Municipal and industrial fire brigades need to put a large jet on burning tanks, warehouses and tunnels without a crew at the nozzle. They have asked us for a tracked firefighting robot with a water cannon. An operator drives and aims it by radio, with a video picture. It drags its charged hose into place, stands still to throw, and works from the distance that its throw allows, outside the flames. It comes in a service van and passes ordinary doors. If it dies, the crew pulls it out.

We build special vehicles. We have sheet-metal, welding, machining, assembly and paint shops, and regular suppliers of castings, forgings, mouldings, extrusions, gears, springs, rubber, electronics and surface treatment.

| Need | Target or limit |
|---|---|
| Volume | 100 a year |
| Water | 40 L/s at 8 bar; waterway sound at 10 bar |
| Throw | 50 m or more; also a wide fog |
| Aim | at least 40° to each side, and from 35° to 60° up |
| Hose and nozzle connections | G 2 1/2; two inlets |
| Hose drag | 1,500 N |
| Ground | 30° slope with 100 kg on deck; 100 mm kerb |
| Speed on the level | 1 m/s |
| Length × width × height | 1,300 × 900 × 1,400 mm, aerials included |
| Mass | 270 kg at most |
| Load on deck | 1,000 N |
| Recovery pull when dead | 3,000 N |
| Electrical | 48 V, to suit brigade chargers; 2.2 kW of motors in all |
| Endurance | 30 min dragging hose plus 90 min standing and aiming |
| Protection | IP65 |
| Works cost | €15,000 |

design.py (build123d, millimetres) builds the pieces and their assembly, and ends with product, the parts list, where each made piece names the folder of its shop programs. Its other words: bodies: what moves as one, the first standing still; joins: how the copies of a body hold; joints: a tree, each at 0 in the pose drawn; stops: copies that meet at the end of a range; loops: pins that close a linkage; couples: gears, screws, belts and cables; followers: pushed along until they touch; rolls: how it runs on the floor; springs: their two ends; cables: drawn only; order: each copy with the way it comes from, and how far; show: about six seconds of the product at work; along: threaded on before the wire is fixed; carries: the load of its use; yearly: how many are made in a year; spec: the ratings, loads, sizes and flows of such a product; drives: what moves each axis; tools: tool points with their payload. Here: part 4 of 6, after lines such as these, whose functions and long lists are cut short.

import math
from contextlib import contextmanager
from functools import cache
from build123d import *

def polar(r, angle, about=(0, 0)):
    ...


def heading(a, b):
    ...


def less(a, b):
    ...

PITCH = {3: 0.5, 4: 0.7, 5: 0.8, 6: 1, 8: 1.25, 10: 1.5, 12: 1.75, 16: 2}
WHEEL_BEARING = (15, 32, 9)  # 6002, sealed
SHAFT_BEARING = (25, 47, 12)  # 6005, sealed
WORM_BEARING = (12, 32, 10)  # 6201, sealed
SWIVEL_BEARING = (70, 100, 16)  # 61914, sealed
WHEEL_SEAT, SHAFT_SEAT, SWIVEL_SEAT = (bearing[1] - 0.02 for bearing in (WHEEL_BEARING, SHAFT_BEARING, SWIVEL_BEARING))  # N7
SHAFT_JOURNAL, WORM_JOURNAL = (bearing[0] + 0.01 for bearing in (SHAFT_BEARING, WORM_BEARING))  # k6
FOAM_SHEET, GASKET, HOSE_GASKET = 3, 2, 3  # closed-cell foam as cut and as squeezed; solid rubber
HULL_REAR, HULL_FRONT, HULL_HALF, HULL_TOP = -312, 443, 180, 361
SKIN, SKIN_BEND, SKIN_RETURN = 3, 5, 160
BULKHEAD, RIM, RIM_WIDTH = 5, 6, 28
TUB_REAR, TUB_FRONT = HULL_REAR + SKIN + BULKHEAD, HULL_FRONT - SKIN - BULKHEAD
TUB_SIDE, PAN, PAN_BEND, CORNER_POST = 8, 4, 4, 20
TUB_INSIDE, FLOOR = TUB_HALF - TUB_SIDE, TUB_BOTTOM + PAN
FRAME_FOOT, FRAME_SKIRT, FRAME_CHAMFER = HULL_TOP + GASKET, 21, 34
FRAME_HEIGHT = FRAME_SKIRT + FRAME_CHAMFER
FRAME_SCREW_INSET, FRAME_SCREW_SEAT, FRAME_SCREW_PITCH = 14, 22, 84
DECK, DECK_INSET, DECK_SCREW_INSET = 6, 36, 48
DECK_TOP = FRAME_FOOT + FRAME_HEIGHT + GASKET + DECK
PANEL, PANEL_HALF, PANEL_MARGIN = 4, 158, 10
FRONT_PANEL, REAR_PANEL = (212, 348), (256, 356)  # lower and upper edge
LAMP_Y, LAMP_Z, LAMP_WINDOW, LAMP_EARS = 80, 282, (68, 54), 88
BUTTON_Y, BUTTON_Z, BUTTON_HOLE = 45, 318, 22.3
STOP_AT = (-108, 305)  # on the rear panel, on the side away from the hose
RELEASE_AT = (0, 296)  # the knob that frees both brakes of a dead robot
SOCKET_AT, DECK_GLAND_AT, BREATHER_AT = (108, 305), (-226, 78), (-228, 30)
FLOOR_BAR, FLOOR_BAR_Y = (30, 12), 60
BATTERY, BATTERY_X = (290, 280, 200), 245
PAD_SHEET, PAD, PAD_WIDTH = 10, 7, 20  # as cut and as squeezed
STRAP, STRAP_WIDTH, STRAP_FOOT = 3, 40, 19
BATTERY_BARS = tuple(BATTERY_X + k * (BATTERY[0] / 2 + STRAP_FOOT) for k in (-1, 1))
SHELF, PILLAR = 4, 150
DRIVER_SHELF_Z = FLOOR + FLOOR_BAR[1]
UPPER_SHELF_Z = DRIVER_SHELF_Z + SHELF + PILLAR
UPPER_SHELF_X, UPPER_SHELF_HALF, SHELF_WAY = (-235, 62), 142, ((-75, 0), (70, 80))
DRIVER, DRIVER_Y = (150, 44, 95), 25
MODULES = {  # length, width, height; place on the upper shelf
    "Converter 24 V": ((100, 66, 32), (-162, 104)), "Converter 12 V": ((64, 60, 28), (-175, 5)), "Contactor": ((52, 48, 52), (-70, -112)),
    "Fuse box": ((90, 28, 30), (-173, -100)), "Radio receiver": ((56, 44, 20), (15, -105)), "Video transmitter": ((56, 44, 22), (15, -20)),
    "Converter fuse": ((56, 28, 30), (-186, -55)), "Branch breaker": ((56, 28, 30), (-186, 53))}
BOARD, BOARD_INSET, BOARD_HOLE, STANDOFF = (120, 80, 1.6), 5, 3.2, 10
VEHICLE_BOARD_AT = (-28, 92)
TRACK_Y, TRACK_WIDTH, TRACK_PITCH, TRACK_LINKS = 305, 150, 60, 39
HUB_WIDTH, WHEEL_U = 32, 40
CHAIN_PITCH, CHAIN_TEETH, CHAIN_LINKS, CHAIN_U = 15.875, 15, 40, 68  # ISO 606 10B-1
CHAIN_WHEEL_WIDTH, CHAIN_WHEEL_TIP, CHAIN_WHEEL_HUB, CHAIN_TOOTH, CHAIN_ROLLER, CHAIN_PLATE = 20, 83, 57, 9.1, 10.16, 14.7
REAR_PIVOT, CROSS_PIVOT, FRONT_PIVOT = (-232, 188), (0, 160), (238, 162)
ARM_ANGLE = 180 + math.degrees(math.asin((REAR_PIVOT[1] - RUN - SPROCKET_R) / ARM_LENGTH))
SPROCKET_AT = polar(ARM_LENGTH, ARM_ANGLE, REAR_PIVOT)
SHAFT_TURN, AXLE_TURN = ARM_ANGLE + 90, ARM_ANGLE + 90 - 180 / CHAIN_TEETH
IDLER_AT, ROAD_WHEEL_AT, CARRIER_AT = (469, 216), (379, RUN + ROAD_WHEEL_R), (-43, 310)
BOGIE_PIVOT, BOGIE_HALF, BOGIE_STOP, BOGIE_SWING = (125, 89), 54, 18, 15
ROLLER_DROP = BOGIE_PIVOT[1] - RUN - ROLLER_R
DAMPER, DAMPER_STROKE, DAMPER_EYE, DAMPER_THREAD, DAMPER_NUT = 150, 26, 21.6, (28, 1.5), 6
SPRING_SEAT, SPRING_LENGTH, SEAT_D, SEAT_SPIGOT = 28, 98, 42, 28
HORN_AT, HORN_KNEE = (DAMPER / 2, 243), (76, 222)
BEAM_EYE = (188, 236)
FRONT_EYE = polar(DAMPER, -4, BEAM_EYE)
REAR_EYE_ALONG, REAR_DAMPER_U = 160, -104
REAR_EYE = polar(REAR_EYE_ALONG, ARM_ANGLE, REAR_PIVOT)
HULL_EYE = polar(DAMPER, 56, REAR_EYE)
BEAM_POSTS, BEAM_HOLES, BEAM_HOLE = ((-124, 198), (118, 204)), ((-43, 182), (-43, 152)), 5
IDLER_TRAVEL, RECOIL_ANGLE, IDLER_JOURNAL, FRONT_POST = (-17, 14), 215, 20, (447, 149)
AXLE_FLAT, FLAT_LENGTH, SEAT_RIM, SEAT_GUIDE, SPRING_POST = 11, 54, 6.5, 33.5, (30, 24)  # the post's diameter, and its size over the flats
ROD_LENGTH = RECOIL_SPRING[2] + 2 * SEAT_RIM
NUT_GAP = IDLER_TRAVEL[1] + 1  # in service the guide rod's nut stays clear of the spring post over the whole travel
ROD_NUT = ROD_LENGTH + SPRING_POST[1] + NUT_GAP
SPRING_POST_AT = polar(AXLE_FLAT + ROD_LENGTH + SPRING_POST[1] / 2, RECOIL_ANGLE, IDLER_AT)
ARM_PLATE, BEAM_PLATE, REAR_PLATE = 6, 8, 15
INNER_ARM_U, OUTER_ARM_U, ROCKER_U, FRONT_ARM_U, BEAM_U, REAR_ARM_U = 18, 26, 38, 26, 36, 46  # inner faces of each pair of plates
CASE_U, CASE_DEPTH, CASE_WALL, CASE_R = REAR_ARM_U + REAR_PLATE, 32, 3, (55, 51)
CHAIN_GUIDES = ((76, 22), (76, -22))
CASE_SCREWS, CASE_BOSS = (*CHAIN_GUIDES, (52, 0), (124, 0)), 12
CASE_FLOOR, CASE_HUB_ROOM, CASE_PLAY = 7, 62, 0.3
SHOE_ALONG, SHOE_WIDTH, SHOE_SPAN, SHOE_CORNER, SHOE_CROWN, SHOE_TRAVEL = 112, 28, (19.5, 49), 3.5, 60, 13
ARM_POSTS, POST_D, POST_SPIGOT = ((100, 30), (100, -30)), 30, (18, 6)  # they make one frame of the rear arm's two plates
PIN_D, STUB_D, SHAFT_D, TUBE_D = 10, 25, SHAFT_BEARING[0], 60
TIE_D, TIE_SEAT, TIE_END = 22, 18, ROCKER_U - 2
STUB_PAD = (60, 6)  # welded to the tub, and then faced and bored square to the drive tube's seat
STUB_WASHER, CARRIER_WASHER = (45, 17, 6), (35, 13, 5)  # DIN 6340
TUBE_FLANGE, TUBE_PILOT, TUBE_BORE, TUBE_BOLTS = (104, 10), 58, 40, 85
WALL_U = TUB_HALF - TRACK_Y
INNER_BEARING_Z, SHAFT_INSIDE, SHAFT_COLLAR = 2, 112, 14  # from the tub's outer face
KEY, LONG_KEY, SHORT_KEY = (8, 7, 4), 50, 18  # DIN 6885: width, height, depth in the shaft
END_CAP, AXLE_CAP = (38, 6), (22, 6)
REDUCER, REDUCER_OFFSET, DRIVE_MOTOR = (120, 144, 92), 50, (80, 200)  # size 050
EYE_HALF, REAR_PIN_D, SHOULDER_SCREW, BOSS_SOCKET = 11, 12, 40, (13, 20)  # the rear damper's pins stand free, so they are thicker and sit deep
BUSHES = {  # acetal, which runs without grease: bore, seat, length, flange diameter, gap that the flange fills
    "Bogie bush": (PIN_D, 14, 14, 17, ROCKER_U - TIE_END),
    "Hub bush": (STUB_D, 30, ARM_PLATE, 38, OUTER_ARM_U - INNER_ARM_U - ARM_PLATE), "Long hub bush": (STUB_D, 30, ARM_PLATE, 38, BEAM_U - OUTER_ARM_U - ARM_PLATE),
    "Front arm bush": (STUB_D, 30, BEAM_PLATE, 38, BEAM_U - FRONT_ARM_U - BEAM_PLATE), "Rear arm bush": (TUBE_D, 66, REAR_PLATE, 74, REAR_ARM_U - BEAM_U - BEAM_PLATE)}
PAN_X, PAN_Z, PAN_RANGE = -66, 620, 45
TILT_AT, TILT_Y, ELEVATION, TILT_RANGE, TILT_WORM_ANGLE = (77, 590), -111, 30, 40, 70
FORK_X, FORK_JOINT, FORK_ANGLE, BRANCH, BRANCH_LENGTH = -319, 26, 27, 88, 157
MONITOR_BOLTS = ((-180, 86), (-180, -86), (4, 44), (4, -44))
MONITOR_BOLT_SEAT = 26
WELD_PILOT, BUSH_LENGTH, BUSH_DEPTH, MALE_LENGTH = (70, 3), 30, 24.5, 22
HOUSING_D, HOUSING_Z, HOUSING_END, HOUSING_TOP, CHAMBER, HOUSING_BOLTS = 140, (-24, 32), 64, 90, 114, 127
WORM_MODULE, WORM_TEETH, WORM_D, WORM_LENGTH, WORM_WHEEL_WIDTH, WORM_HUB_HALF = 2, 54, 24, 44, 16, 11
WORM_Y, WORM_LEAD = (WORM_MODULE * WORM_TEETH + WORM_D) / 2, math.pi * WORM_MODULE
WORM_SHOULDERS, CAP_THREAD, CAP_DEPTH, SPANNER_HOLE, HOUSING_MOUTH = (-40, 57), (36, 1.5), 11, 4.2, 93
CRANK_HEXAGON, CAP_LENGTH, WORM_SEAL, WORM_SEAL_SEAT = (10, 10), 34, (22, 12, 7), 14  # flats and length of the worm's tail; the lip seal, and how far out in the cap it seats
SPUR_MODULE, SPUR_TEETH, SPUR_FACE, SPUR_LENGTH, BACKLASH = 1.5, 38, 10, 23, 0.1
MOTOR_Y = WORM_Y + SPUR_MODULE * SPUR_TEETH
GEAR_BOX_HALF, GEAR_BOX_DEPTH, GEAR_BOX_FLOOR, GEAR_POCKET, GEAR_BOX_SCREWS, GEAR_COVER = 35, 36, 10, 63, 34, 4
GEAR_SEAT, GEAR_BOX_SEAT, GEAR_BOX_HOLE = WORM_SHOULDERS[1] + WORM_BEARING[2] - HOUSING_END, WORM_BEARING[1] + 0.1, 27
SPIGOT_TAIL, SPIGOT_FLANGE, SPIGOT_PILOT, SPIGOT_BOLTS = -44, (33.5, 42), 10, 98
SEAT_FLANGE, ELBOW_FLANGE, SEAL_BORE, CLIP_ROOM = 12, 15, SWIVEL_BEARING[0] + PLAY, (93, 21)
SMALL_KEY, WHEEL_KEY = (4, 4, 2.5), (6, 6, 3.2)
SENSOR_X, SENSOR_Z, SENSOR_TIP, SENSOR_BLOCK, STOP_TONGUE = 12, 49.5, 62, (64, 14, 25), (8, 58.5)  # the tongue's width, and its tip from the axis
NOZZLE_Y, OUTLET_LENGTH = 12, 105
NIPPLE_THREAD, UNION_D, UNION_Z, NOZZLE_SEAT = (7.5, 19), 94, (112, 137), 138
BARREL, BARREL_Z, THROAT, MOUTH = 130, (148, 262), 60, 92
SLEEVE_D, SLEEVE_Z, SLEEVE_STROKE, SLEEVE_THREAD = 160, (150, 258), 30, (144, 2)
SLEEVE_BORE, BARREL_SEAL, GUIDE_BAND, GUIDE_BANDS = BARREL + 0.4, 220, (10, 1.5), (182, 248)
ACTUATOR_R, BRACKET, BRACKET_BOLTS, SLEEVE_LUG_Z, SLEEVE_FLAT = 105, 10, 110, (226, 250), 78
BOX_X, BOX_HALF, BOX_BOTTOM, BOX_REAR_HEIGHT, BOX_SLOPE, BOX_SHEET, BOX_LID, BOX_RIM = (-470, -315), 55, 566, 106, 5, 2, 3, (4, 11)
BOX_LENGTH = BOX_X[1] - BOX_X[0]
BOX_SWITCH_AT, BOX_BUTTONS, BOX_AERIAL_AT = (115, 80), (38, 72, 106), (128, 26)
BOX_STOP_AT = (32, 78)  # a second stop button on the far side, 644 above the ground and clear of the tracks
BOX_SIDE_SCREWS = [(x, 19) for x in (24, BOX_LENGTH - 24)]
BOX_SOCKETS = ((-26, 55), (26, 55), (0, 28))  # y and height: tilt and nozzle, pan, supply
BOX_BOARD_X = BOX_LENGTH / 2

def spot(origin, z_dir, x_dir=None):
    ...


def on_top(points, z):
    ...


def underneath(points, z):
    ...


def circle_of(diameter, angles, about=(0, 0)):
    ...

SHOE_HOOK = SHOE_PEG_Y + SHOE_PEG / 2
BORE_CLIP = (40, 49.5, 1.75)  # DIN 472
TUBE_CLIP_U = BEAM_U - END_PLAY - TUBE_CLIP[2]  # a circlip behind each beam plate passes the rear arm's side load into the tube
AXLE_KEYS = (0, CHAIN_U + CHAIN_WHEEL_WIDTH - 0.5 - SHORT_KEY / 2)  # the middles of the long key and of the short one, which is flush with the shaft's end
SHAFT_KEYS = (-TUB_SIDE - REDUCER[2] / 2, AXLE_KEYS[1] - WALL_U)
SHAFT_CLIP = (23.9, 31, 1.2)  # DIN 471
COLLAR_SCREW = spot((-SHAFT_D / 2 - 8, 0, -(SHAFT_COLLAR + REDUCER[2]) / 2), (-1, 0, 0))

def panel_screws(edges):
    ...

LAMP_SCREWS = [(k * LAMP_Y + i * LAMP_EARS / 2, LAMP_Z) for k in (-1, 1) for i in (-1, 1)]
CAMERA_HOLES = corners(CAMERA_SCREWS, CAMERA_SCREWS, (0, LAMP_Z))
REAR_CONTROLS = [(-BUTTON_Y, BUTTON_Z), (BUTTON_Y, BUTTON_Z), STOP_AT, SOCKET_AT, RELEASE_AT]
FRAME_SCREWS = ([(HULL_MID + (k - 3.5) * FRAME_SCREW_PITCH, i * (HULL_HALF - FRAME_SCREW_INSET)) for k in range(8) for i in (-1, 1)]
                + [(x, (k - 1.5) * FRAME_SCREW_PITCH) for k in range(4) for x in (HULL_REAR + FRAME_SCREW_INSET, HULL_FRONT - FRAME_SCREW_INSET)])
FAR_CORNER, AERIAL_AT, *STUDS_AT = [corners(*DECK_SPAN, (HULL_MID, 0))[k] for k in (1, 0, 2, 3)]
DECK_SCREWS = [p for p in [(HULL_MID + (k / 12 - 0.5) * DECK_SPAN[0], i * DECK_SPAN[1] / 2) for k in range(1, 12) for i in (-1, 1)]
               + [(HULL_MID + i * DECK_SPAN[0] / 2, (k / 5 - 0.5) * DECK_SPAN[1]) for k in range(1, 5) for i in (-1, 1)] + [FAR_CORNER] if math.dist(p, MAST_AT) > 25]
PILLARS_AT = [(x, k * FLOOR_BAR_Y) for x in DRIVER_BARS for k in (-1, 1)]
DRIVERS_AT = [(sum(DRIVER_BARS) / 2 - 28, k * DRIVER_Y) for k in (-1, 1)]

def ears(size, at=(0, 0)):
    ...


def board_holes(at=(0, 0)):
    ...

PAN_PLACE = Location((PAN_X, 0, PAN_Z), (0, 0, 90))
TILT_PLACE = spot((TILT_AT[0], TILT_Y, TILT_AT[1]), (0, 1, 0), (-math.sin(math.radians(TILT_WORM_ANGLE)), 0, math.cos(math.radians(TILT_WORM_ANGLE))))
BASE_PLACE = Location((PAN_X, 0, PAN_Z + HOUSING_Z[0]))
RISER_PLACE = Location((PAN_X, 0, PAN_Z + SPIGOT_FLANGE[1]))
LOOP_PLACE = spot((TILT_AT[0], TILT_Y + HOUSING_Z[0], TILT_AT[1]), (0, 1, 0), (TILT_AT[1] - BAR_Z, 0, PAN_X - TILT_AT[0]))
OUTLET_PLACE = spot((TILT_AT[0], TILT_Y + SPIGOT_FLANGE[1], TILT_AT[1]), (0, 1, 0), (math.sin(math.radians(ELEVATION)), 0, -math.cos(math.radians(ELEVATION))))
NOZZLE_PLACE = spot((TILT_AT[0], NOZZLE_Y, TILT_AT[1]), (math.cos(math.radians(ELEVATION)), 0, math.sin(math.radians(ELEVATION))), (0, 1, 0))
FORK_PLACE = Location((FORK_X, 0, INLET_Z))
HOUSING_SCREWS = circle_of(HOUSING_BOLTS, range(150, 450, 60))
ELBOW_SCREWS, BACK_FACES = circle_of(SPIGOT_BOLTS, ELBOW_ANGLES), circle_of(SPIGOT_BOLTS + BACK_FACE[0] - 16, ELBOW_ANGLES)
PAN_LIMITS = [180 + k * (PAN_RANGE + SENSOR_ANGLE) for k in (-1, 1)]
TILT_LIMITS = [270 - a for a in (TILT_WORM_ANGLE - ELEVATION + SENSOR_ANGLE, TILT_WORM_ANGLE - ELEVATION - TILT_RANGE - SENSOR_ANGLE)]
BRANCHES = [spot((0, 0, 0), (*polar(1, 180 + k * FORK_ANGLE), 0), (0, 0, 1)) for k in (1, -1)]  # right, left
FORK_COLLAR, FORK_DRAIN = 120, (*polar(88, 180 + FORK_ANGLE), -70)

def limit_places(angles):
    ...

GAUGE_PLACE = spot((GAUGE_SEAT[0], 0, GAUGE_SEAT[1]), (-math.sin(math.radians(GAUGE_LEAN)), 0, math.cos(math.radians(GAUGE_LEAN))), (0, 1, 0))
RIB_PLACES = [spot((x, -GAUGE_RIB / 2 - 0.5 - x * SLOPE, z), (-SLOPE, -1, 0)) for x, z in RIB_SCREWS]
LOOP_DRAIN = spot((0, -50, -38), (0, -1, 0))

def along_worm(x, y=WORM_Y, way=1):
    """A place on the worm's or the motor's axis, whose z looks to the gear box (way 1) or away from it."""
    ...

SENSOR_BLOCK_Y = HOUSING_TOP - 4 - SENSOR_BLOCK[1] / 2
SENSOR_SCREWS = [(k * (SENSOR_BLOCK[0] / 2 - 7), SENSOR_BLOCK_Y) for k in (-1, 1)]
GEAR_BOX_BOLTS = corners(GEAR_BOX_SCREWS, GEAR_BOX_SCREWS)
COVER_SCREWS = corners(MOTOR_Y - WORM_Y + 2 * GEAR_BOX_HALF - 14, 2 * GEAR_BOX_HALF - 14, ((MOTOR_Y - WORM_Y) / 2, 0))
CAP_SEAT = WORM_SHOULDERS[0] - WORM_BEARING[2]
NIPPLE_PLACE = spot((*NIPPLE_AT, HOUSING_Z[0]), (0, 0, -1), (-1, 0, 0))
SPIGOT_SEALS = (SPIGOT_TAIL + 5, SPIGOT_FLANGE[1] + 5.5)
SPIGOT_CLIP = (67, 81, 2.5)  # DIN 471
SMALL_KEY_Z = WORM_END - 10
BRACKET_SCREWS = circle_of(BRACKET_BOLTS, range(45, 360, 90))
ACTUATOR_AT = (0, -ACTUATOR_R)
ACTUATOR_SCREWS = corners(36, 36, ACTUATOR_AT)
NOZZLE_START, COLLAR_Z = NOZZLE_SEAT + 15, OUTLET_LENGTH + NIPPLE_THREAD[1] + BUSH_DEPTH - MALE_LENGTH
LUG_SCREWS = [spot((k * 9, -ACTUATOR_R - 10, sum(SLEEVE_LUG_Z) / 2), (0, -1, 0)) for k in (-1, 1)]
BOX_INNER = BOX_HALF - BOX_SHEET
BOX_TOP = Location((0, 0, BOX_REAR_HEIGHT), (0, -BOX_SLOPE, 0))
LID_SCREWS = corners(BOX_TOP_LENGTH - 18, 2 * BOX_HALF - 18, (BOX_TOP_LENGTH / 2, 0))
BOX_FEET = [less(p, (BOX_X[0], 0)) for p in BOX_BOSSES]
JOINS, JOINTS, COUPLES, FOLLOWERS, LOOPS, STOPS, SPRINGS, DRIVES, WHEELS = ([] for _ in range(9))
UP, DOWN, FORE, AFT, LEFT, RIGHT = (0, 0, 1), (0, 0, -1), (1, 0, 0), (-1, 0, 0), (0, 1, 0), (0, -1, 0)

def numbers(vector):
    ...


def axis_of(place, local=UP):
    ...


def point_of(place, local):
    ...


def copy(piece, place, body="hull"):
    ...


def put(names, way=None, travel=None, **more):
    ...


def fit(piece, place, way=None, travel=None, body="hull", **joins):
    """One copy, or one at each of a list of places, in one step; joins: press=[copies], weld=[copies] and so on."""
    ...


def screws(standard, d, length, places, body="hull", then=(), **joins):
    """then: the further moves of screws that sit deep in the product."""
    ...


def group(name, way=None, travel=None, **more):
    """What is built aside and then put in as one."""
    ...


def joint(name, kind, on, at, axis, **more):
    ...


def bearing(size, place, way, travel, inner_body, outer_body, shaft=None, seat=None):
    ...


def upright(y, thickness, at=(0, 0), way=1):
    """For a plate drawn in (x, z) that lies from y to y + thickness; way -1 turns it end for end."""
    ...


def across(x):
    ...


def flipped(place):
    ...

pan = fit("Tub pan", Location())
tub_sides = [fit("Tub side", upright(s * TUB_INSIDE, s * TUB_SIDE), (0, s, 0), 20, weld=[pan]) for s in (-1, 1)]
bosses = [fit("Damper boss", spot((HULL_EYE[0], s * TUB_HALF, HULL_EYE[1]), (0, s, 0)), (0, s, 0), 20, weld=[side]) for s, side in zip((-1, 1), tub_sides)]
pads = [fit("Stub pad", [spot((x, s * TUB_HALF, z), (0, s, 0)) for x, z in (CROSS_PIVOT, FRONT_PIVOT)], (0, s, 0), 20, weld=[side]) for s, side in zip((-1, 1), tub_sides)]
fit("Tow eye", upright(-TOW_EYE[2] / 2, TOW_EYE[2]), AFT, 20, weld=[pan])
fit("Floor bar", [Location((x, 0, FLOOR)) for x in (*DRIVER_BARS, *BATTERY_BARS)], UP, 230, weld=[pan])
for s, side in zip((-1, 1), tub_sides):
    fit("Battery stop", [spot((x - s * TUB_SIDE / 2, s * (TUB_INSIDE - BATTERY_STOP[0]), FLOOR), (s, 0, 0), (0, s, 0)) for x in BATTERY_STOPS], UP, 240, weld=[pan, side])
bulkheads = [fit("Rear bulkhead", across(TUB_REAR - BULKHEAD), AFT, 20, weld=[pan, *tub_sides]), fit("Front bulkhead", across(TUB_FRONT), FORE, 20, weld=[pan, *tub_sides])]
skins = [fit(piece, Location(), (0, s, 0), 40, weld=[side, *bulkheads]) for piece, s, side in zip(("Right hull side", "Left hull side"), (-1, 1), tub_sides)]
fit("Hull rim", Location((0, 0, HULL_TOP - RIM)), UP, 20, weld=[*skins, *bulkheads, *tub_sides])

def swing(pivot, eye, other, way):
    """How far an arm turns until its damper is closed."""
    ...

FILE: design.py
def running_gear(s, side):
    out, inward, turning = (0, s, 0), (0, -s, 0), RIGHT

    def at(p, u, way=1, turn=0):
        cos, sin = polar(1, turn)
        return spot((p[0], s * (TRACK_Y + u), p[1]), (0, way * s, 0), (cos, 0, sin))

    def plate(k, u, thickness, origin=(0, 0), way=1):
        return upright(s * (TRACK_Y + k * u), s * k * thickness, origin, way)

    def hinge(name, on, p, u=0, **more):
        return joint(f"{side} {name}", "hinge", on, at(p, u).position, more.pop("axis", turning), **more)

    def arm(name, on, pivot, eye, other, way):
        end = swing(pivot, eye, other, 1)
        return hinge(name, on, pivot, range=[0, end], axis=(0, -way, 0)), end

    def end_screws(points, u, body, sides=(-1, 1)):
        for k in sides:
            screws("ISO7380-2", 6, 12, [at(p, k * u, k) for p in points], body)

    def capped(piece, p, u, k, body, **joins):
        fit(piece, at(p, u, k), (0, k * s, 0), 10, body)
        screws("ISO10642", 8, 20, [at(p, u + k * END_CAP[1], k)], body, **joins)

    def wheel(piece, name, p, u, k, on):
        place, way = at(p, u, k, 0 if piece == "Roller" else 90 * (1 + k * s)), (0, k * s, 0)
        body = hinge(name, on, p, u + k * HUB_WIDTH / 2, axis=LEFT)
        with group(body, way, 160 if "carrier" in name else 60):
            rim = fit(piece, place, body=body)
            bearing("Wheel bearing", place, [-v for v in way], 15, on, body, seat=rim)
            fit("Bearing spacer", place * Pos(0, 0, WHEEL_BEARING[2]), way, 30, on)
            bearing("Wheel bearing", place * Pos(0, 0, HUB_WIDTH - WHEEL_BEARING[2]), way, 15, on, body, seat=rim)
        rolling.append((body, rim))

    def damper(name, coil, top_body, top, foot_body, foot, u, way, travel, kind="Damper"):
        line = (foot[0] - top[0], 0, foot[1] - top[1])
        place = spot(at(top, u).position, line, (line[2], 0, -line[0]))
        tube = hinge(name, top_body, top, u)
        rod = joint(f"{tube} rod", "slide", tube, place.position, axis_of(place), range=[-DAMPER_STROKE, 0])
        with group(tube, way, travel):
            halves = [copy(f"{kind} body", place, tube), copy(f"{kind} rod", place, rod)]
            put(halves)
            spring = fit(coil, place * Pos(0, 0, SPRING_SEAT), axis_of(place, DOWN), 140)
            fit("Preload nut", place * Pos(0, 0, SPRING_SEAT - DAMPER_NUT), axis_of(place, DOWN), 45, tube)
        LOOPS.append({"between": [rod, foot_body], "at": numbers(at(foot, u).position), "axis": turning})
        SPRINGS.append({"copy": spring, "from": [tube, point_of(place, (0, 0, SPRING_SEAT))], "to": [rod, point_of(place, (0, 0, SPRING_SEAT + SPRING_LENGTH))]})
        return halves

    def tensioner(on, stop):
        """The idler's axle on its guide rod and spring; the spring presses the idler into the track, and the nut stands backed off."""
        back = (math.cos(math.radians(RECOIL_ANGLE)), 0, math.sin(math.radians(RECOIL_ANGLE)))
        ahead, place = [-v for v in back], spot(at(IDLER_AT, 0).position, back, out) * Pos(0, 0, AXLE_FLAT)
        adjuster, run_down = f"{side} track adjuster", math.floor(360 * (NUT_GAP - IDLER_TRAVEL[0]) / PITCH[12])
        slide = joint(f"{side} tensioner", "slide", on, at(IDLER_AT, 0).position, ahead, range=IDLER_TRAVEL)
        with group(slide, out, 110):
            axle = fit("Idler axle", at(IDLER_AT, 0, turn=RECOIL_ANGLE), body=slide)
            rod = fit("Guide rod", place, back, 30, slide, press=[axle])
            fit("Spring seat", place, back, 165, slide)
            spring = fit("Recoil spring", place * Pos(0, 0, SEAT_RIM), back, 160)
            fit("Spring seat", flipped(place * Pos(0, 0, ROD_LENGTH)), back, 100, on)
            fit("Spring post", at(SPRING_POST_AT, 0, turn=RECOIL_ANGLE), back, 60, on)
            nut = fit("Lock nut", place * Pos(0, 0, ROD_NUT), back, 30, adjuster)
        joint(adjuster, "screw", slide, place.position, back, pitch=PITCH[12], range=[-run_down, 0], after={slide: IDLER_TRAVEL[0]}, holds_by=[nut, rod])
        SPRINGS.append({"copy": spring, "from": [slide, point_of(place, (0, 0, SEAT_RIM))], "to": [on, point_of(place, (0, 0, ROD_LENGTH - SEAT_RIM))]})
        STOPS.extend({"joint": slide, "at": end, "between": [axle, stop]} for end in IDLER_TRAVEL)
        return slide

    def chain_shoes(chain):
        """They float together: the taut strand pushes its shoe out, and the spring draws the other into the slack one."""
        places = [at(on_arm((SHOE_ALONG, 0)), CASE_U + CASE_PLAY, turn=ARM_ANGLE + turn) for turn in (0, 180)]
        slides = [joint(f"{side} {'upper' if axis_of(p, LEFT)[2] > 0 else 'lower'} chain shoe", "slide", rear_arm, p.position, axis_of(p, RIGHT), range=[0, SHOE_TRAVEL]) for p in places]
        level = CHAIN_U + CHAIN_TOOTH / 2 - CASE_U - CASE_PLAY
        with group(f"{side} chain shoes", out, 35):
            shoes = [fit("Chain shoe", places[0], body=slides[0])]
            spring = fit("Shoe spring", places[0] * spot((0, 0, level), LEFT, FORE), inward, 20)
            shoes.append(fit("Chain shoe", places[1], out, 20, slides[1]))
        SPRINGS.append({"copy": spring, **{end: [slide, point_of(p, (0, SHOE_HOOK, level))] for end, slide, p in zip(("from", "to"), slides, places)}})
        FOLLOWERS.extend({"joint": slide, "between": [shoe, chain], "toward": 1} for slide, shoe in zip(slides, shoes))

    def bushed(piece, place, k, u, bush, p, body, way=None, travel=None):
        with group(f"{body} {'inner' if k < 0 else 'outer'} plate", way, travel):
            part = fit(piece, place, body=body)
            fit(bush, at(p, k * (u + BUSHES[bush][2]), k), (0, k * s, 0), 20, body, press=[part])
        return part

    def sleeve(piece, p, k, body):
        fit(piece, at(p, k * EYE_HALF, k), out, 80, body)

    def key(piece, place, z, body):
        return fit(piece, place * Pos(SHAFT_D / 2 - KEY[2], 0, z), axis_of(place, FORE), 8, body)

    rolling, rear_horn = [], (-HORN_AT[0], HORN_AT[1])
    drive = hinge("drive", "hull", REAR_PIVOT, WALL_U, axis=LEFT)
    rear_arm, rear_end = arm("rear arm", "hull", REAR_PIVOT, REAR_EYE, HULL_EYE, -1)
    sprocket = hinge("sprocket", rear_arm, SPROCKET_AT, axis=LEFT)
    front_arm, front_end = arm("front arm", "hull", FRONT_PIVOT, FRONT_EYE, BEAM_EYE, 1)
    aft_arm, cross_end = arm("rear cross arm", "hull", CROSS_PIVOT, rear_horn, HORN_AT, -1)
    fore_arm, cross_end = arm("front cross arm", "hull", CROSS_PIVOT, HORN_AT, rear_horn, 1)
    JOINTS[-2]["after"], JOINTS[-1]["after"] = {fore_arm: 0}, {aft_arm: 0}

    # carrier stub, drive tube and gear motor
    inside, wall, stubs = WALL_U - TUB_SIDE, tub_sides[s > 0], (CROSS_PIVOT, FRONT_PIVOT)

    def drawn_in(washer, size, points, d, length):
        out_of_tub = [[0, -95 * s, 0], [0, 0, 240]]
        fit(washer, [at(p, inside, -1) for p in points], path=[[0, -125 * s, 0], out_of_tub[1]])
        screws("ISO4762", d, length, [at(p, inside - size[2], -1) for p in points], then=out_of_tub)
    fit("Carrier stub", at(CARRIER_AT, WALL_U + SKIN), out, 20, glue=[skins[s > 0]])
    drawn_in("Carrier washer", CARRIER_WASHER, [CARRIER_AT], 12, 30)
    shaft_place = at(REAR_PIVOT, WALL_U, turn=SHAFT_TURN)
    with group(f"{side} drive tube", out, 110):
        tube = fit("Drive tube", at(REAR_PIVOT, WALL_U), glue=[wall])
        shaft = fit("Drive shaft", shaft_place, out, 290, drive)
        bearing("Shaft bearing", shaft_place * Pos(0, 0, INNER_BEARING_Z), inward, 110, drive, "hull", shaft)
        bearing("Shaft bearing", at(REAR_PIVOT, REAR_ARM_U), out, 50, drive, "hull", shaft)
        fit("Shaft circlip", shaft_place * Pos(0, 0, INNER_BEARING_Z - SHAFT_CLIP[2]), inward, 100, drive, snap=[shaft])
        fit("Bore circlip", shaft_place * Pos(0, 0, INNER_BEARING_Z - BORE_CLIP[2]), inward, 100, snap=[tube])
        fit("Shaft seal", shaft_place * Pos(0, 0, 0.5 - TUB_SIDE), inward, 100, press=[tube])
        key("Long key", shaft_place, SHAFT_KEYS[0], drive)
    middle = inside - REDUCER[2] / 2
    motor = [copy("Gear motor", upright(s * (TRACK_Y + middle), 0, REAR_PIVOT)), copy("Gear motor hollow shaft", at(REAR_PIVOT, middle, turn=SHAFT_TURN), drive)]
    put(motor, path=[[0, -108 * s, 0], [25, 0, 15], [0, 0, 260]])
    screws("ISO4026", 6, 8, [at(REAR_PIVOT, middle, turn=SHAFT_TURN) * COLLAR_SCREW], drive, then=[[0, 0, 220]])
    screws("ISO4762", 8, 30, [at(p, WALL_U + TUBE_FLANGE[1]) for p in circle_of(TUBE_BOLTS, range(0, 360, 90), REAR_PIVOT)])
    DRIVES.append({"joint": sprocket, "by": motor, "rated": 86, "peak": 170, "speed": 900, "brake": True})

    # rear damper and inner half of the rear arm
    def on_arm(p):
        return polar(math.hypot(*p), ARM_ANGLE + heading((0, 0), p), REAR_PIVOT)
    fit("Damper pin", at(HULL_EYE, REAR_DAMPER_U - EYE_HALF), out, 25, press=[bosses[s > 0]])
    inclined = damper("rear damper", "Arm spring", "hull", HULL_EYE, rear_arm, REAR_EYE, REAR_DAMPER_U, out, 200, "Rear damper")
    screws("ISO7380-2", 8, 12, [at(HULL_EYE, REAR_DAMPER_U + EYE_HALF)])
    axle_place, posts = at(SPROCKET_AT, 0, turn=AXLE_TURN), [on_arm(p) for p in ARM_POSTS]
    with group(f"{rear_arm} inner half", out, 250):
        inner = fit("Inner rear arm plate", at(REAR_PIVOT, -REAR_ARM_U, -1, ARM_ANGLE), body=rear_arm)
        fit("Rear arm bush", at(REAR_PIVOT, -REAR_ARM_U), out, 20, rear_arm, press=[inner])
        bearing("Shaft bearing", at(SPROCKET_AT, -REAR_ARM_U, -1), out, 20, sprocket, rear_arm, seat=inner)
        axle = fit("Sprocket axle", axle_place, inward, 160, sprocket)
        post = fit("Damper post", at(REAR_EYE, -CASE_U, -1), inward, 20, rear_arm, glue=[inner])
        key("Long key", axle_place, AXLE_KEYS[0], sprocket)
        fit("Arm post", [at(p, 0) for p in posts], out, 10, rear_arm)
        screws("ISO10642", 10, 35, [at(p, -CASE_U, -1) for p in posts], rear_arm)
    fit("Shoulder screw", at(REAR_EYE, REAR_DAMPER_U - EYE_HALF + SHOULDER_SCREW, -1), inward, 60, rear_arm, glue=[post])

    # beam, cross arms, bogies and front arm are built on their two stubs, plate by plate, and go on as one; the outer beam plate follows the drive tube's circlips
    with group(f"{side} suspension", out, 200):
        fit("Beam plate", plate(-1, BEAM_U, BEAM_PLATE))
        for p, pad in zip(stubs, pads[s > 0]):
            fit("Pivot stub", at(p, WALL_U + STUB_PAD[1]), inward, 95, glue=[pad])
        fit("Beam post", [at(p, 0) for p in BEAM_POSTS], out, 20)
        fit("Beam pin", at(BEAM_EYE, 0), out, 20)
        end_screws([*BEAM_POSTS, BEAM_EYE], BEAM_U + BEAM_PLATE, "hull", sides=[-1])
        sleeve("Beam sleeve", BEAM_EYE, -1, "hull")
        pairs, ties = ((aft_arm, -1, OUTER_ARM_U, "Long hub bush", "Outer"), (fore_arm, 1, INNER_ARM_U, "Hub bush", "Inner")), {}
        def crank(k, body, way, u, hub, word):
            return bushed("Cross arm plate", plate(k, u, ARM_PLATE, way=way), k, u, hub, CROSS_PIVOT, body, out, 90)
        legs = [crank(-1, *pair) for pair in pairs]
        for (body, way, u, hub, word), leg in zip(pairs, legs):
            horn, foot = (way * HORN_AT[0], HORN_AT[1]), (way * BOGIE_PIVOT[0], BOGIE_PIVOT[1])
            with group(f"{body} tie", out, 80):
                ties[body] = fit(f"{word} arm tie", at(foot, 0), body=body, press=[leg])
                for k in (-1, 1):
                    fit("Bogie bush", at(foot, k * TIE_END, k), (0, k * s, 0), 20, body, press=[ties[body]])
            fit(f"{word} arm pin", at(horn, 0), out, 20, body)
            sleeve(f"{word} arm sleeve", horn, -1, body)
        level = damper("cross damper", "Spring", fore_arm, HORN_AT, aft_arm, rear_horn, 0, out, 50)
        for pair in pairs[::-1]:
            sleeve(f"{pair[4]} arm sleeve", (pair[1] * HORN_AT[0], HORN_AT[1]), 1, pair[0])
            JOINS.append([ties[pair[0]], crank(1, *pair), "press"])
        for (body, way, u, *rest), leg, word in zip(pairs, legs, ("rear", "front")):
            end_screws([(way * HORN_AT[0], HORN_AT[1])], u + ARM_PLATE, body)
            pivot = (way * BOGIE_PIVOT[0], BOGIE_PIVOT[1])
            bogie = hinge(f"{word} bogie", body, pivot, range=[-BOGIE_SWING, BOGIE_SWING], after=dict.fromkeys((aft_arm, fore_arm), math.floor(cross_end / 2)))
            pins, axles = [pivot, less(pivot, (0, BOGIE_STOP))], [less(pivot, (k * BOGIE_HALF, ROLLER_DROP)) for k in (1, -1)]
            with group(bogie, DOWN, 80):
                fit("Rocker", plate(-1, ROCKER_U, ARM_PLATE, pivot), body=bogie)
                for p, which in zip(axles, ("rear", "front")):
                    fit("Roller axle", at(p, 0), out, 20, bogie)
                    wheel("Roller", f"{word} bogie {which} roller", p, -HUB_WIDTH / 2, 1, bogie)
                    fit("Roller spacer", at(p, HUB_WIDTH / 2), out, 30, bogie)
                fit("Rocker", plate(1, ROCKER_U, ARM_PLATE, pivot), out, 20, bogie)
                end_screws(axles, ROCKER_U + ARM_PLATE, bogie)
            stop_pin = fit("Bogie pin", [at(p, 0) for p in pins], out, 95, bogie)[1]
            end_screws(pins, ROCKER_U + ARM_PLATE, bogie)
            STOPS.extend({"joint": bogie, "at": k * BOGIE_SWING, "between": [stop_pin, leg]} for k in (-1, 1))
        with group(front_arm, out, 150):
            def arm_plate(k, *way):
                return bushed("Front arm plate", plate(k, FRONT_ARM_U, BEAM_PLATE), k, FRONT_ARM_U, "Front arm bush", FRONT_PIVOT, front_arm, *way)
            slotted = arm_plate(-1)
            fit("Road wheel axle", at(ROAD_WHEEL_AT, 0), out, 50, front_arm)
            slide = tensioner(front_arm, slotted)
            fit("Front arm post", at(FRONT_POST, 0), out, 20, front_arm)
            fit("Front arm pin", at(FRONT_EYE, 0), out, 20, front_arm)
            sleeve("Front arm sleeve", FRONT_EYE, -1, front_arm)
            forward = damper("front damper", "Arm spring", front_arm, FRONT_EYE, "hull", BEAM_EYE, 0, out, 60, "Rear damper")
            sleeve("Front arm sleeve", FRONT_EYE, 1, front_arm)
            arm_plate(1, out, 50)
            end_screws([FRONT_EYE, FRONT_POST, SPRING_POST_AT], FRONT_ARM_U + BEAM_PLATE, front_arm)
            for k, where in ((-1, "inner"), (1, "outer")):
                fit("Wheel washer", at(ROAD_WHEEL_AT, k * (FRONT_ARM_U + BEAM_PLATE), k), (0, k * s, 0), 40, front_arm)
                for piece, p, body in (("Road wheel", ROAD_WHEEL_AT, front_arm), ("Idler", IDLER_AT, slide)):
                    wheel(piece, f"{where} {piece.lower()}", p, k * WHEEL_U, k, body)
                    capped("Axle cap", p, k * (WHEEL_U + HUB_WIDTH), k, body)
        sleeve("Beam sleeve", BEAM_EYE, 1, "hull")
    drawn_in("Stub washer", STUB_WASHER, stubs, 16, 35)
    for k in (-1, 1):
        fit("Tube circlip", at(REAR_PIVOT, k * TUBE_CLIP_U, k), out, 100, snap=[tube])
    fit("Beam plate", plate(1, BEAM_U, BEAM_PLATE), out, 40)
    end_screws([*BEAM_POSTS, BEAM_EYE], BEAM_U + BEAM_PLATE, "hull", sides=[1])
    for p in stubs:
        capped("End cap", p, BEAM_U + BEAM_PLATE, 1, "hull")

    # sprocket, outer half of the rear arm, chain and cover
    drum = fit("Track sprocket", axle_place, out, 140, sprocket)
    with group(f"{rear_arm} outer half", out, 60):
        outer = fit("Rear arm plate", at(REAR_PIVOT, REAR_ARM_U, 1, ARM_ANGLE), body=rear_arm)
        fit("Rear arm bush", at(REAR_PIVOT, REAR_ARM_U, -1), inward, 20, rear_arm, press=[outer])
        bearing("Shaft bearing", at(SPROCKET_AT, REAR_ARM_U), inward, 20, sprocket, rear_arm, seat=outer)
    screws("ISO10642", 10, 35, [at(p, CASE_U) for p in posts], rear_arm)
    chain_wheels = []
    for p, place, turn, keys, body, spindle in ((REAR_PIVOT, shaft_place, SHAFT_TURN, SHAFT_KEYS, drive, shaft), (SPROCKET_AT, axle_place, AXLE_TURN, AXLE_KEYS, sprocket, axle)):
        fit("Chain spacer", at(p, REAR_ARM_U + SHAFT_BEARING[2]), out, 40, body)
        key("Short key", place, keys[1], body)
        chain_wheels.append(fit("Chain wheel", at(p, CHAIN_U, turn=turn), out, 30, body))
        capped("End cap", p, CHAIN_U + CHAIN_WHEEL_WIDTH, 1, body, glue=[spindle])
    chain = fit("Chain", at(REAR_PIVOT, CHAIN_U + CHAIN_TOOTH / 2, -s, ARM_ANGLE), body=rear_arm, in_place="wound")
    chain_shoes(chain)
    with group(f"{side} chain cover", out, 50):
        fit(f"{side.title()} chain cover", at(REAR_PIVOT, CASE_U, 1, ARM_ANGLE), body=rear_arm)
        fit("Chain guide", [at(on_arm(p), CASE_U + CASE_PLAY) for p in CHAIN_GUIDES], inward, 35, rear_arm)  # they keep the slack strand off the cover's bosses
    screws("ISO7380", 6, 45, [at(on_arm(p), CASE_U + CASE_DEPTH) for p in CASE_SCREWS], rear_arm)
    COUPLES.append({"follows": drive, "drive": sprocket, "between": chain_wheels, "belt": chain})

    # carrier rollers and track
    wheel("Roller", "inner carrier", CARRIER_AT, -WHEEL_U - HUB_WIDTH, 1, "hull")
    fit("Carrier spacer", at(CARRIER_AT, -WHEEL_U), out, 120)
    wheel("Roller", "outer carrier", CARRIER_AT, WHEEL_U, 1, "hull")
    capped("Axle cap", CARRIER_AT, WHEEL_U + HUB_WIDTH, 1, "hull")
    track = fit("Track", upright(s * TRACK_Y, 0), in_place="wound")
    COUPLES.extend({"follows": body, "drive": sprocket, "between": [rim, drum], "belt": track} for body, rim in rolling)
    FOLLOWERS.append({"joint": slide, "between": [dict(rolling)[f"{side} inner idler"], track], "toward": 1})
    WHEELS.append([sprocket, drum])
    for name, end, halves in ((rear_arm, rear_end, inclined), (front_arm, front_end, forward), (aft_arm, cross_end, level), (fore_arm, cross_end, level)):
        STOPS.extend({"joint": name, "at": value, "between": halves} for value in (0, end))


running_gear(-1, "right")
running_gear(1, "left")

# ---------------------------------------------------------------- battery and electrics
fit("Battery pad", Location((BATTERY_X, 0, FLOOR)), UP, 260, glue=[pan])
fit("Battery", Location((BATTERY_X, 0, FLOOR + PAD)), UP, 260)
fit("Battery strap", [Location((BATTERY_X, k * FLOOR_BAR_Y, DRIVER_SHELF_Z)) for k in (-1, 1)], path=[[0, 0, 200], [-15, 0, 0], [0, 0, 60]])
screws("ISO4762", 6, 12, on_top([(x, k * FLOOR_BAR_Y) for x in BATTERY_BARS for k in (-1, 1)], DRIVER_SHELF_Z + STRAP), then=[[0, 0, 194], [-15, 0, 0], [0, 0, 40]])
with group("motor drivers", UP, 260):
    fit("Driver shelf", Location((0, 0, DRIVER_SHELF_Z)))
    fit("Motor driver", on_top(DRIVERS_AT, DRIVER_SHELF_Z + SHELF), UP, 10)
    screws("ISO4762", 4, 8, on_top([p for at in DRIVERS_AT for p in ears(DRIVER, at)], DRIVER_SHELF_Z + SHELF + 3))
fit("Pillar", on_top(PILLARS_AT, DRIVER_SHELF_Z + SHELF), UP, 20)
SHELF_TOP = UPPER_SHELF_Z + SHELF
with group("upper shelf", UP, 90):
    shelf = fit("Upper shelf", Location((0, 0, UPPER_SHELF_Z)))
    fit("Grommet", Location((*SHELF_WAY[0], SHELF_TOP)), UP, 10, glue=[shelf])
    for module, (size, at) in MODULES.items():
        fit(module, Location((*at, SHELF_TOP)), UP, 10)
    screws("ISO4762", 4, 8, on_top([p for size, at in MODULES.values() for p in ears(size, at)], SHELF_TOP + 3))
    fit("Standoff", on_top(board_holes(VEHICLE_BOARD_AT), SHELF_TOP), UP, 10)
    fit("Vehicle board", Location((*VEHICLE_BOARD_AT, SHELF_TOP + STANDOFF)), UP, 10)
    screws("ISO7380", 3, 6, on_top(board_holes(VEHICLE_BOARD_AT), SHELF_TOP + STANDOFF + BOARD[2]))
screws("ISO4762", 6, 16, on_top(PILLARS_AT, SHELF_TOP))

FRONT_FACE = across(TUB_FRONT + BULKHEAD + GASKET)
fit("Front gasket", across(TUB_FRONT + BULKHEAD), FORE, 10)
fit("Limiter M4", [FRONT_FACE * p for p in on_top(panel_screws(FRONT_PANEL), -GASKET)], FORE, 10)
with group("front panel", FORE, 50):
    front_panel = fit("Front panel", FRONT_FACE)
    for k in (-1, 1):
        put(lamp := [copy(piece, FRONT_FACE * Pos(k * LAMP_Y, LAMP_Z, 0)) for piece in ("Lamp", "Lamp glass")], AFT, 10)
        JOINS.extend([lamp[0], other, "glue"] for other in (lamp[1], front_panel))  # a bead of sealant keeps the spray out
    screws("ISO7380", 4, 10, [FRONT_FACE * p for p in on_top(LAMP_SCREWS, PANEL)])
    fit("Camera gasket", FRONT_FACE * Pos(0, LAMP_Z, -FOAM_SHEET), AFT, 10)
    fit("Limiter M4", [FRONT_FACE * p for p in on_top(CAMERA_HOLES, -GASKET)], AFT, 10)
    fit("Camera", FRONT_FACE * Pos(0, LAMP_Z, -GASKET), AFT, 10)
    screws("ISO7380", 4, 12, [FRONT_FACE * p for p in on_top(CAMERA_HOLES, PANEL)])
screws("ISO7380", 4, 10, [FRONT_FACE * p for p in on_top(panel_screws(FRONT_PANEL), PANEL)])
REAR_FACE = across(TUB_REAR - BULKHEAD - GASKET - PANEL)
fit("Rear gasket", across(TUB_REAR - BULKHEAD - FOAM_SHEET), AFT, 10)
fit("Limiter M4", [REAR_FACE * p for p in on_top(panel_screws(REAR_PANEL), PANEL)], AFT, 10)
with group("rear panel", AFT, 60):
    fit("Rear panel", REAR_FACE)
    fit("Panel button", [REAR_FACE * p for p in underneath([(k * BUTTON_Y, BUTTON_Z) for k in (-1, 1)], 0)], AFT, 40)
    fit("Charging socket", [REAR_FACE * p for p in underneath([SOCKET_AT], 0)], AFT, 40)
    fit("Stop button", [REAR_FACE * p for p in underneath([STOP_AT], 0)], AFT, 50)
    fit("Release knob", [REAR_FACE * p for p in underneath([RELEASE_AT], 0)], AFT, 40)
    fit("Nut M22", [REAR_FACE * p for p in on_top(REAR_CONTROLS, PANEL)], FORE, 50)
screws("ISO7380", 4, 10, [REAR_FACE * p for p in underneath(panel_screws(REAR_PANEL), 0)])

# ---------------------------------------------------------------- lid
fit("Hull gasket", Location((0, 0, HULL_TOP)), UP, 20)
fit("Limiter M6", on_top(FRAME_SCREWS, HULL_TOP), UP, 10)
fit("Lid frame", Location((0, 0, FRAME_FOOT)), UP, 20)
screws("ISO4762", 6, 30, on_top(FRAME_SCREWS, FRAME_FOOT + FRAME_SCREW_SEAT))
fit("Deck gasket", Location((0, 0, FRAME_FOOT + FRAME_HEIGHT)), UP, 20)
for points, d in ((DECK_SCREWS, 4), (STUDS_AT, 8), (MONITOR_BOLTS, 10)):
    fit(f"Limiter M{d}", on_top(points, FRAME_FOOT + FRAME_HEIGHT), UP, 10)
with group("deck", UP, 60):
    fit("Deck", Location((0, 0, DECK_TOP - DECK)))
    fit("Cable gland", Location((*DECK_GLAND_AT, DECK_TOP)), UP, 15)
    fit("Breather", Location((*BREATHER_AT, DECK_TOP)), UP, 15)
screws("ISO7380", 4, 16, on_top(DECK_SCREWS, DECK_TOP))
fit("Deck stud", on_top(STUDS_AT, DECK_TOP + 8), UP, 30)
fit("Dome nut", on_top(STUDS_AT, DECK_TOP), UP, 15)

# ---------------------------------------------------------------- monitor
def swivel(name, on, casting, place, elbow_place, travel, rated, speed, motor_piece):
    """A swivel unit and its drive, bolted to the casting that feeds it."""
    flow, back = axis_of(place), axis_of(place, DOWN)
    boxward, capward = axis_of(place, FORE), axis_of(place, AFT)
    rotor = elbow_place * Pos(0, 0, -SPIGOT_FLANGE[1])
    phase = heading((0, 0), axis_of(place.inverse() * rotor, FORE))
    axis = flow if name == "pan" else back
    joint(name, "hinge", on, place.position, axis, range=travel)
    worm_place = place * along_worm(0) * Rot(0, 0, WORM_TEETH * phase)
    box_place, motor_place, cap_place = place * along_worm(HOUSING_END), place * along_worm(HOUSING_END, MOTOR_Y), place * along_worm(-HOUSING_END, way=-1)
    shaft_place = motor_place * Rot(0, 0, 180 + 180 / SPUR_TEETH - WORM_TEETH * phase)
    worm_body = joint(f"{name} worm", "hinge", on, worm_place.position, boxward)
    motor_body = joint(f"{name} motor", "hinge", on, motor_place.position, boxward)
    fit("Seal sleeve", place * Pos(0, 0, -WORM_HUB_HALF - CLIP_ROOM[1]), flow, 40, on, glue=[casting])
    with group(f"{name} swivel", flow, 40):
        housing = fit("Swivel housing", place, body=on)
        fit("Grease nipple", place * NIPPLE_PLACE, back, 10, on)
        bearing("Swivel bearing", rotor * Pos(0, 0, WORM_HUB_HALF), back, 55, name, on, seat=housing)
        spigot = fit("Spigot", rotor, flow, 80, name)
        fit("Wheel key", rotor * Pos(SWIVEL_BEARING[0] / 2 - WHEEL_KEY[2], 0, 0), body=name, path=[[6 * v for v in axis_of(rotor, FORE)], [60 * v for v in back]])
        wheel = fit("Worm wheel", rotor, back, 60, name)
        bearing("Swivel bearing", rotor * Pos(0, 0, -WORM_HUB_HALF - SWIVEL_BEARING[2]), back, 35, name, on)
        fit("Spigot circlip", rotor * Pos(0, 0, -WORM_HUB_HALF - SWIVEL_BEARING[2] - SPIGOT_CLIP[2]), back, 25, name, snap=[spigot])
        for z, way in zip(SPIGOT_SEALS, (back, flow)):
            fit("Spigot seal", rotor * Pos(0, 0, z), way, 12, name)
        worm = fit("Worm", worm_place, boxward, 190, worm_body, lead=WORM_LEAD, at=numbers(worm_place.position))
        bearing("Worm bearing", worm_place * Pos(0, 0, CAP_SEAT), capward, 80, worm_body, on, worm)
        bearing("Worm bearing", worm_place * Pos(0, 0, WORM_SHOULDERS[1]), boxward, 40, worm_body, on, worm)
        with group(f"{name} worm cap", capward, 62):
            cap = fit("Worm cap", cap_place, body=on)
            fit("Worm seal", cap_place * Pos(0, 0, WORM_SEAL_SEAT - WORM_SEAL[2]), boxward, 35, on, press=[cap])
        with group(f"{name} gear box", boxward, 230):
            box = fit("Gear box", box_place, body=on, glue=[housing])
            motor = [copy(motor_piece, motor_place, on), copy(f"{motor_piece} shaft", shaft_place, motor_body)]
            put(motor, capward, 35)
            JOINS.append([motor[0], box, "glue"])
            screws("ISO4762", 5, 20, [motor_place * p for p in on_top(GEAR_BOX_BOLTS, GEAR_BOX_FLOOR)], on)
        screws("ISO4762", 5, 20, [box_place * p for p in on_top(GEAR_BOX_BOLTS, GEAR_BOX_FLOOR)], on)
        gears = []
        for shaft, body, spindle in ((worm_place * Pos(0, 0, HOUSING_END), worm_body, worm), (shaft_place, motor_body, motor[1])):
            fit("Small key", shaft * Pos(WORM_BEARING[0] / 2 - SMALL_KEY[2], 0, SMALL_KEY_Z - HOUSING_END), body=body, path=[[3.5 * v for v in axis_of(shaft, FORE)], [40 * v for v in boxward]])
            gears.append(fit("Spur gear", shaft * Pos(0, 0, GEAR_SEAT), boxward, 40, body))
            fit("Gear washer", shaft * Pos(0, 0, GEAR_SEAT + SPUR_LENGTH), boxward, 15, body)
            screws("ISO4762", 4, 10, [shaft * Pos(0, 0, GEAR_SEAT + SPUR_LENGTH + 1.5)], body, glue=[spindle])
        fit("Gear gasket", box_place * Pos(0, 0, GEAR_BOX_DEPTH), boxward, 10, on)
        fit("Limiter M4", [box_place * p for p in on_top(COVER_SCREWS, GEAR_BOX_DEPTH)], boxward, 10, on)
        fit("Gear cover", box_place * Pos(0, 0, GEAR_BOX_DEPTH + GASKET), boxward, 10, on)
        screws("ISO7380", 4, 16, [box_place * p for p in on_top(COVER_SCREWS, GEAR_BOX_DEPTH + GASKET + GEAR_COVER)], on)
        fit("Sensor block", place * Pos(0, SENSOR_BLOCK_Y, HOUSING_Z[1]), flow, 10, on)
        screws("ISO4762", 6, 35, [place * p for p in on_top(SENSOR_SCREWS, HOUSING_Z[1] + SENSOR_BLOCK[2])], on)
        for piece, y in (("Limit switch", SENSOR_TIP), ("Nut M8", SENSOR_BLOCK_Y + SENSOR_BLOCK[1] / 2)):  # the switch is screwed in to 1 mm from its bolt, and locked
            fit(piece, [place * spot((k * SENSOR_X, y, SENSOR_Z), LEFT) for k in (-1, 1)], axis_of(place, LEFT), 40, on)
    screws("ISO4762", 6, 70, [place * p for p in on_top(HOUSING_SCREWS, HOUSING_Z[1])], on)
    COUPLES.append({"follows": worm_body, "drive": name, "ratio": WORM_TEETH if name == "pan" else -WORM_TEETH, "between": [worm, wheel]})
    COUPLES.append({"follows": motor_body, "drive": worm_body, "ratio": -1, "between": gears[::-1]})
    DRIVES.append({"joint": name, "by": motor, "rated": rated, "peak": 1.8 * rated, "speed": speed})


def limit_bolts(place, limits, body):
    for p in limit_places(limits):
        screws("ISO4762", 5, 8, [place * p], body)


def bolt_elbow(place, body):
    for k in (-1, 1):
        seats = on_top([p for p in ELBOW_SCREWS if p[0] * k > 0], ELBOW_FLANGE - 1)
        screws("ISO4762", 8, 22, [place * p for p in seats], body, then=[axis_of(place, (25 * k, 0, 0)), axis_of(place, (0, 0, 200))])


INLETS = [FORK_PLACE * branch * Pos(0, 0, BRANCH_LENGTH) for branch in BRANCHES]
with group("inlet", UP, 20):
    base = fit("Monitor base", BASE_PLACE)
    fork = fit("Inlet fork", FORK_PLACE, AFT, 10, weld=[base])
    for mouth in INLETS:
        fit("Thread bush", mouth, axis_of(mouth), 10, weld=[fork])
screws("ISO4762", 10, 50, on_top(MONITOR_BOLTS, DECK_TOP + MONITOR_BOLT_SEAT))
for mouth, piece in zip(INLETS, ("Inlet plug", "Hose coupling")):
    fit("Hose gasket", mouth * Pos(0, 0, BUSH_LENGTH - BUSH_DEPTH), axis_of(mouth), 30)
    fit(piece, mouth * Pos(0, 0, BUSH_LENGTH), axis_of(mouth), 30)
fit("Port plug", FORK_PLACE * spot(FORK_DRAIN, DOWN), DOWN, 15)
swivel("pan", "hull", base, PAN_PLACE, RISER_PLACE, [-PAN_RANGE, PAN_RANGE], 65, 24, "Pan motor")
with group("loop", UP, 20):
    riser = fit("Riser", RISER_PLACE, body="pan")
    loop = fit("Loop", LOOP_PLACE, RIGHT, 10, "pan", weld=[riser])
    limit_bolts(RISER_PLACE, PAN_LIMITS, "pan")
    screws("ISO7380", 4, 10, [RISER_PLACE * p for p in RIB_PLACES], "pan")
bolt_elbow(RISER_PLACE, "pan")
fit("Port plug", LOOP_PLACE * LOOP_DRAIN, axis_of(LOOP_PLACE * LOOP_DRAIN), 15, "pan")
put([copy(piece, RISER_PLACE * GAUGE_PLACE * Pos(0, 0, z), "pan") for piece, z in (("Gauge", 0), ("Gauge dial", 39))], axis_of(GAUGE_PLACE), 15)
JOINS.append(["Gauge dial-1", "Gauge-1", "glue"])
swivel("tilt", "pan", loop, TILT_PLACE, OUTLET_PLACE, [0, TILT_RANGE], 80, 10, "Tilt motor")
with group("outlet", LEFT, 20):
    outlet = fit("Outlet", OUTLET_PLACE, body="tilt")
    fit("Outlet nipple", NOZZLE_PLACE * Pos(0, 0, OUTLET_LENGTH), axis_of(NOZZLE_PLACE), 10, "tilt", weld=[outlet])
    limit_bolts(OUTLET_PLACE, TILT_LIMITS, "tilt")
bolt_elbow(OUTLET_PLACE, "tilt")
JET, BACKWARD, BELOW = axis_of(NOZZLE_PLACE), axis_of(NOZZLE_PLACE, DOWN), axis_of(NOZZLE_PLACE, RIGHT)
joint("pattern", "slide", "tilt", NOZZLE_PLACE.position, JET, range=[0, SLEEVE_STROKE])
with group("nozzle", JET, 110):
    barrel = fit("Nozzle body", NOZZLE_PLACE, body="tilt")
    fit("Spider", NOZZLE_PLACE * Pos(0, 0, NOZZLE_START), BACKWARD, 35, "tilt", press=[barrel])
    fit("Barrel seal", NOZZLE_PLACE * Pos(0, 0, BARREL_SEAL), JET, 60, "tilt")
    fit("Guide band", [NOZZLE_PLACE * Pos(0, 0, z) for z in GUIDE_BANDS], body="tilt", in_place="wound")
    with group("stem", JET, 170):
        fit("Stem", NOZZLE_PLACE, body="tilt")
        fit("Baffle", NOZZLE_PLACE, JET, 100, "tilt")
        fit("Nozzle tip", NOZZLE_PLACE, JET, 30, "tilt")
    fit("Stem nut", flipped(NOZZLE_PLACE * Pos(0, 0, NOZZLE_START)), BACKWARD, 20, "tilt")
    fit("Pattern sleeve", NOZZLE_PLACE, JET, 220, "pattern")
    fit("Fog ring", NOZZLE_PLACE, JET, 110, "pattern")
    fit("Sleeve lug", NOZZLE_PLACE, BELOW, 10, "pattern")
    screws("ISO4762", 5, 45, [NOZZLE_PLACE * p for p in LUG_SCREWS], "pattern")
    BRACKET_PLACE = NOZZLE_PLACE * Pos(0, 0, BARREL_Z[0] - BRACKET)
    ACTUATOR_PLACE = NOZZLE_PLACE * Pos(*ACTUATOR_AT, BARREL_Z[0])
    with group("nozzle actuator", BACKWARD, 140):
        fit("Actuator bracket", BRACKET_PLACE, body="tilt")
        actuator = [copy("Actuator", ACTUATOR_PLACE, "tilt"), copy("Actuator rod", ACTUATOR_PLACE, "pattern")]
        put(actuator, JET, 100)
        screws("ISO4762", 4, 16, [BRACKET_PLACE * p for p in underneath(ACTUATOR_SCREWS, 0)], "tilt")
    screws("ISO4762", 6, 20, [BRACKET_PLACE * p for p in underneath(BRACKET_SCREWS, 0)], "tilt")
    screws("ISO4762", 6, 35, [NOZZLE_PLACE * Pos(*ACTUATOR_AT, SLEEVE_LUG_Z[1])], "pattern")
    with group("union", BACKWARD, 20):
        fit("Nozzle tail", NOZZLE_PLACE, body="tilt", glue=[barrel])
        fit("Union nut", NOZZLE_PLACE, JET, 45, "tilt")
    fit("Hose gasket", NOZZLE_PLACE * Pos(0, 0, OUTLET_LENGTH + NIPPLE_THREAD[1]), BACKWARD, 20, "tilt")
DRIVES.append({"joint": "pattern", "by": actuator, "rated": 500, "peak": 750, "speed": 7})

# ---------------------------------------------------------------- control box, mast and aerials
BOX = Location((BOX_X[0], 0, BOX_BOTTOM))
LID = BOX * BOX_TOP * Pos(0, 0, BOX_RIM[0] + GASKET)
SOCKETS = [BOX * spot((BOX_LENGTH, y, z), FORE) for y, z in BOX_SOCKETS]
BOX_STOP = BOX * spot((BOX_STOP_AT[0], BOX_HALF, BOX_STOP_AT[1]), LEFT)
SWITCH = BOX * spot((BOX_SWITCH_AT[0], -BOX_HALF, BOX_SWITCH_AT[1]), RIGHT, FORE)
with group("control box", UP, 20):
    box = fit("Box wrap", BOX)
    box_sides = [fit(piece, BOX * upright(s * BOX_INNER, s * BOX_SHEET), (0, s, 0), 10, weld=[box]) for piece, s in (("Right box side", -1), ("Left box side", 1))]
    fit("Box rim", BOX * BOX_TOP, UP, 10, weld=[box, *box_sides])
    fit("Standoff", [BOX * p for p in on_top(board_holes((BOX_BOARD_X, 0)), BOX_SHEET)], UP, 140)
    fit("Nut M3", [BOX * p for p in underneath(board_holes((BOX_BOARD_X, 0)), 0)], DOWN, 10)
    for s in (-1, 1):  # they earth the cables' screens
        screws("ISO7380", 3, 6, [BOX * spot((x, s * BOX_HALF, z), (0, s, 0)) for x, z in BOX_SIDE_SCREWS])
        fit("Nut M3", [BOX * spot((x, s * BOX_INNER, z), (0, -s, 0)) for x, z in BOX_SIDE_SCREWS], path=[[0, -24 * s, 0], [0, 0, 130]])
screws("ISO7380", 6, 12, [BOX * p for p in on_top(BOX_FEET, BOX_SHEET)], then=[[0, 0, 130]])
fit("Monitor board", BOX * Pos(BOX_BOARD_X, 0, BOX_SHEET + STANDOFF), UP, 130)
screws("ISO7380", 3, 6, [BOX * p for p in on_top(board_holes((BOX_BOARD_X, 0)), BOX_SHEET + STANDOFF + BOARD[2])], then=[[0, 0, 120]])
fit("Box socket", SOCKETS, FORE, 20)
fit("Nut M16", [flipped(p * Pos(0, 0, -BOX_SHEET)) for p in SOCKETS], AFT, 12)
fit("Plug boot", SOCKETS[0] * Pos(0, 0, 22), FORE, 10, glue=["Box socket-1"])
put([copy("Rocker switch", SWITCH), copy("Rocker key", SWITCH * Pos(0, 0, 2))], RIGHT, 30)
JOINS.append(["Rocker switch-1", box_sides[0], "snap"])
fit("Stop button", BOX_STOP, LEFT, 50)
fit("Nut M22", flipped(BOX_STOP * Pos(0, 0, -BOX_SHEET)), path=[[0, -44, 0], [0, 0, 60]])
fit("Box gasket", BOX * BOX_TOP * Pos(0, 0, BOX_RIM[0]), UP, 10)
fit("Limiter M4", [LID * p for p in on_top(LID_SCREWS, -GASKET)], axis_of(LID), 10)
with group("box lid", UP, 40):
    fit("Box lid", LID)
    fit("Box button", [LID * Pos(x, -8, BOX_LID) for x in BOX_BUTTONS], axis_of(LID), 30)
    fit("Nut M16", [flipped(LID * Pos(x, -8, 0)) for x in BOX_BUTTONS], axis_of(LID, DOWN), 30)
    fit("Box aerial", LID * Pos(*BOX_AERIAL_AT, BOX_LID), axis_of(LID), 20)
    fit("Nut M12", flipped(LID * Pos(*BOX_AERIAL_AT, 0)), axis_of(LID, DOWN), 20)
screws("ISO7380", 4, 10, [LID * p for p in on_top(LID_SCREWS, BOX_LID)])
put([copy(piece, Location((*AERIAL_AT, DECK_TOP))) for piece in ("Aerial base", "Deck aerial")], UP, 30)
JOINS.append(["Deck aerial-1", "Aerial base-1", "glue"])
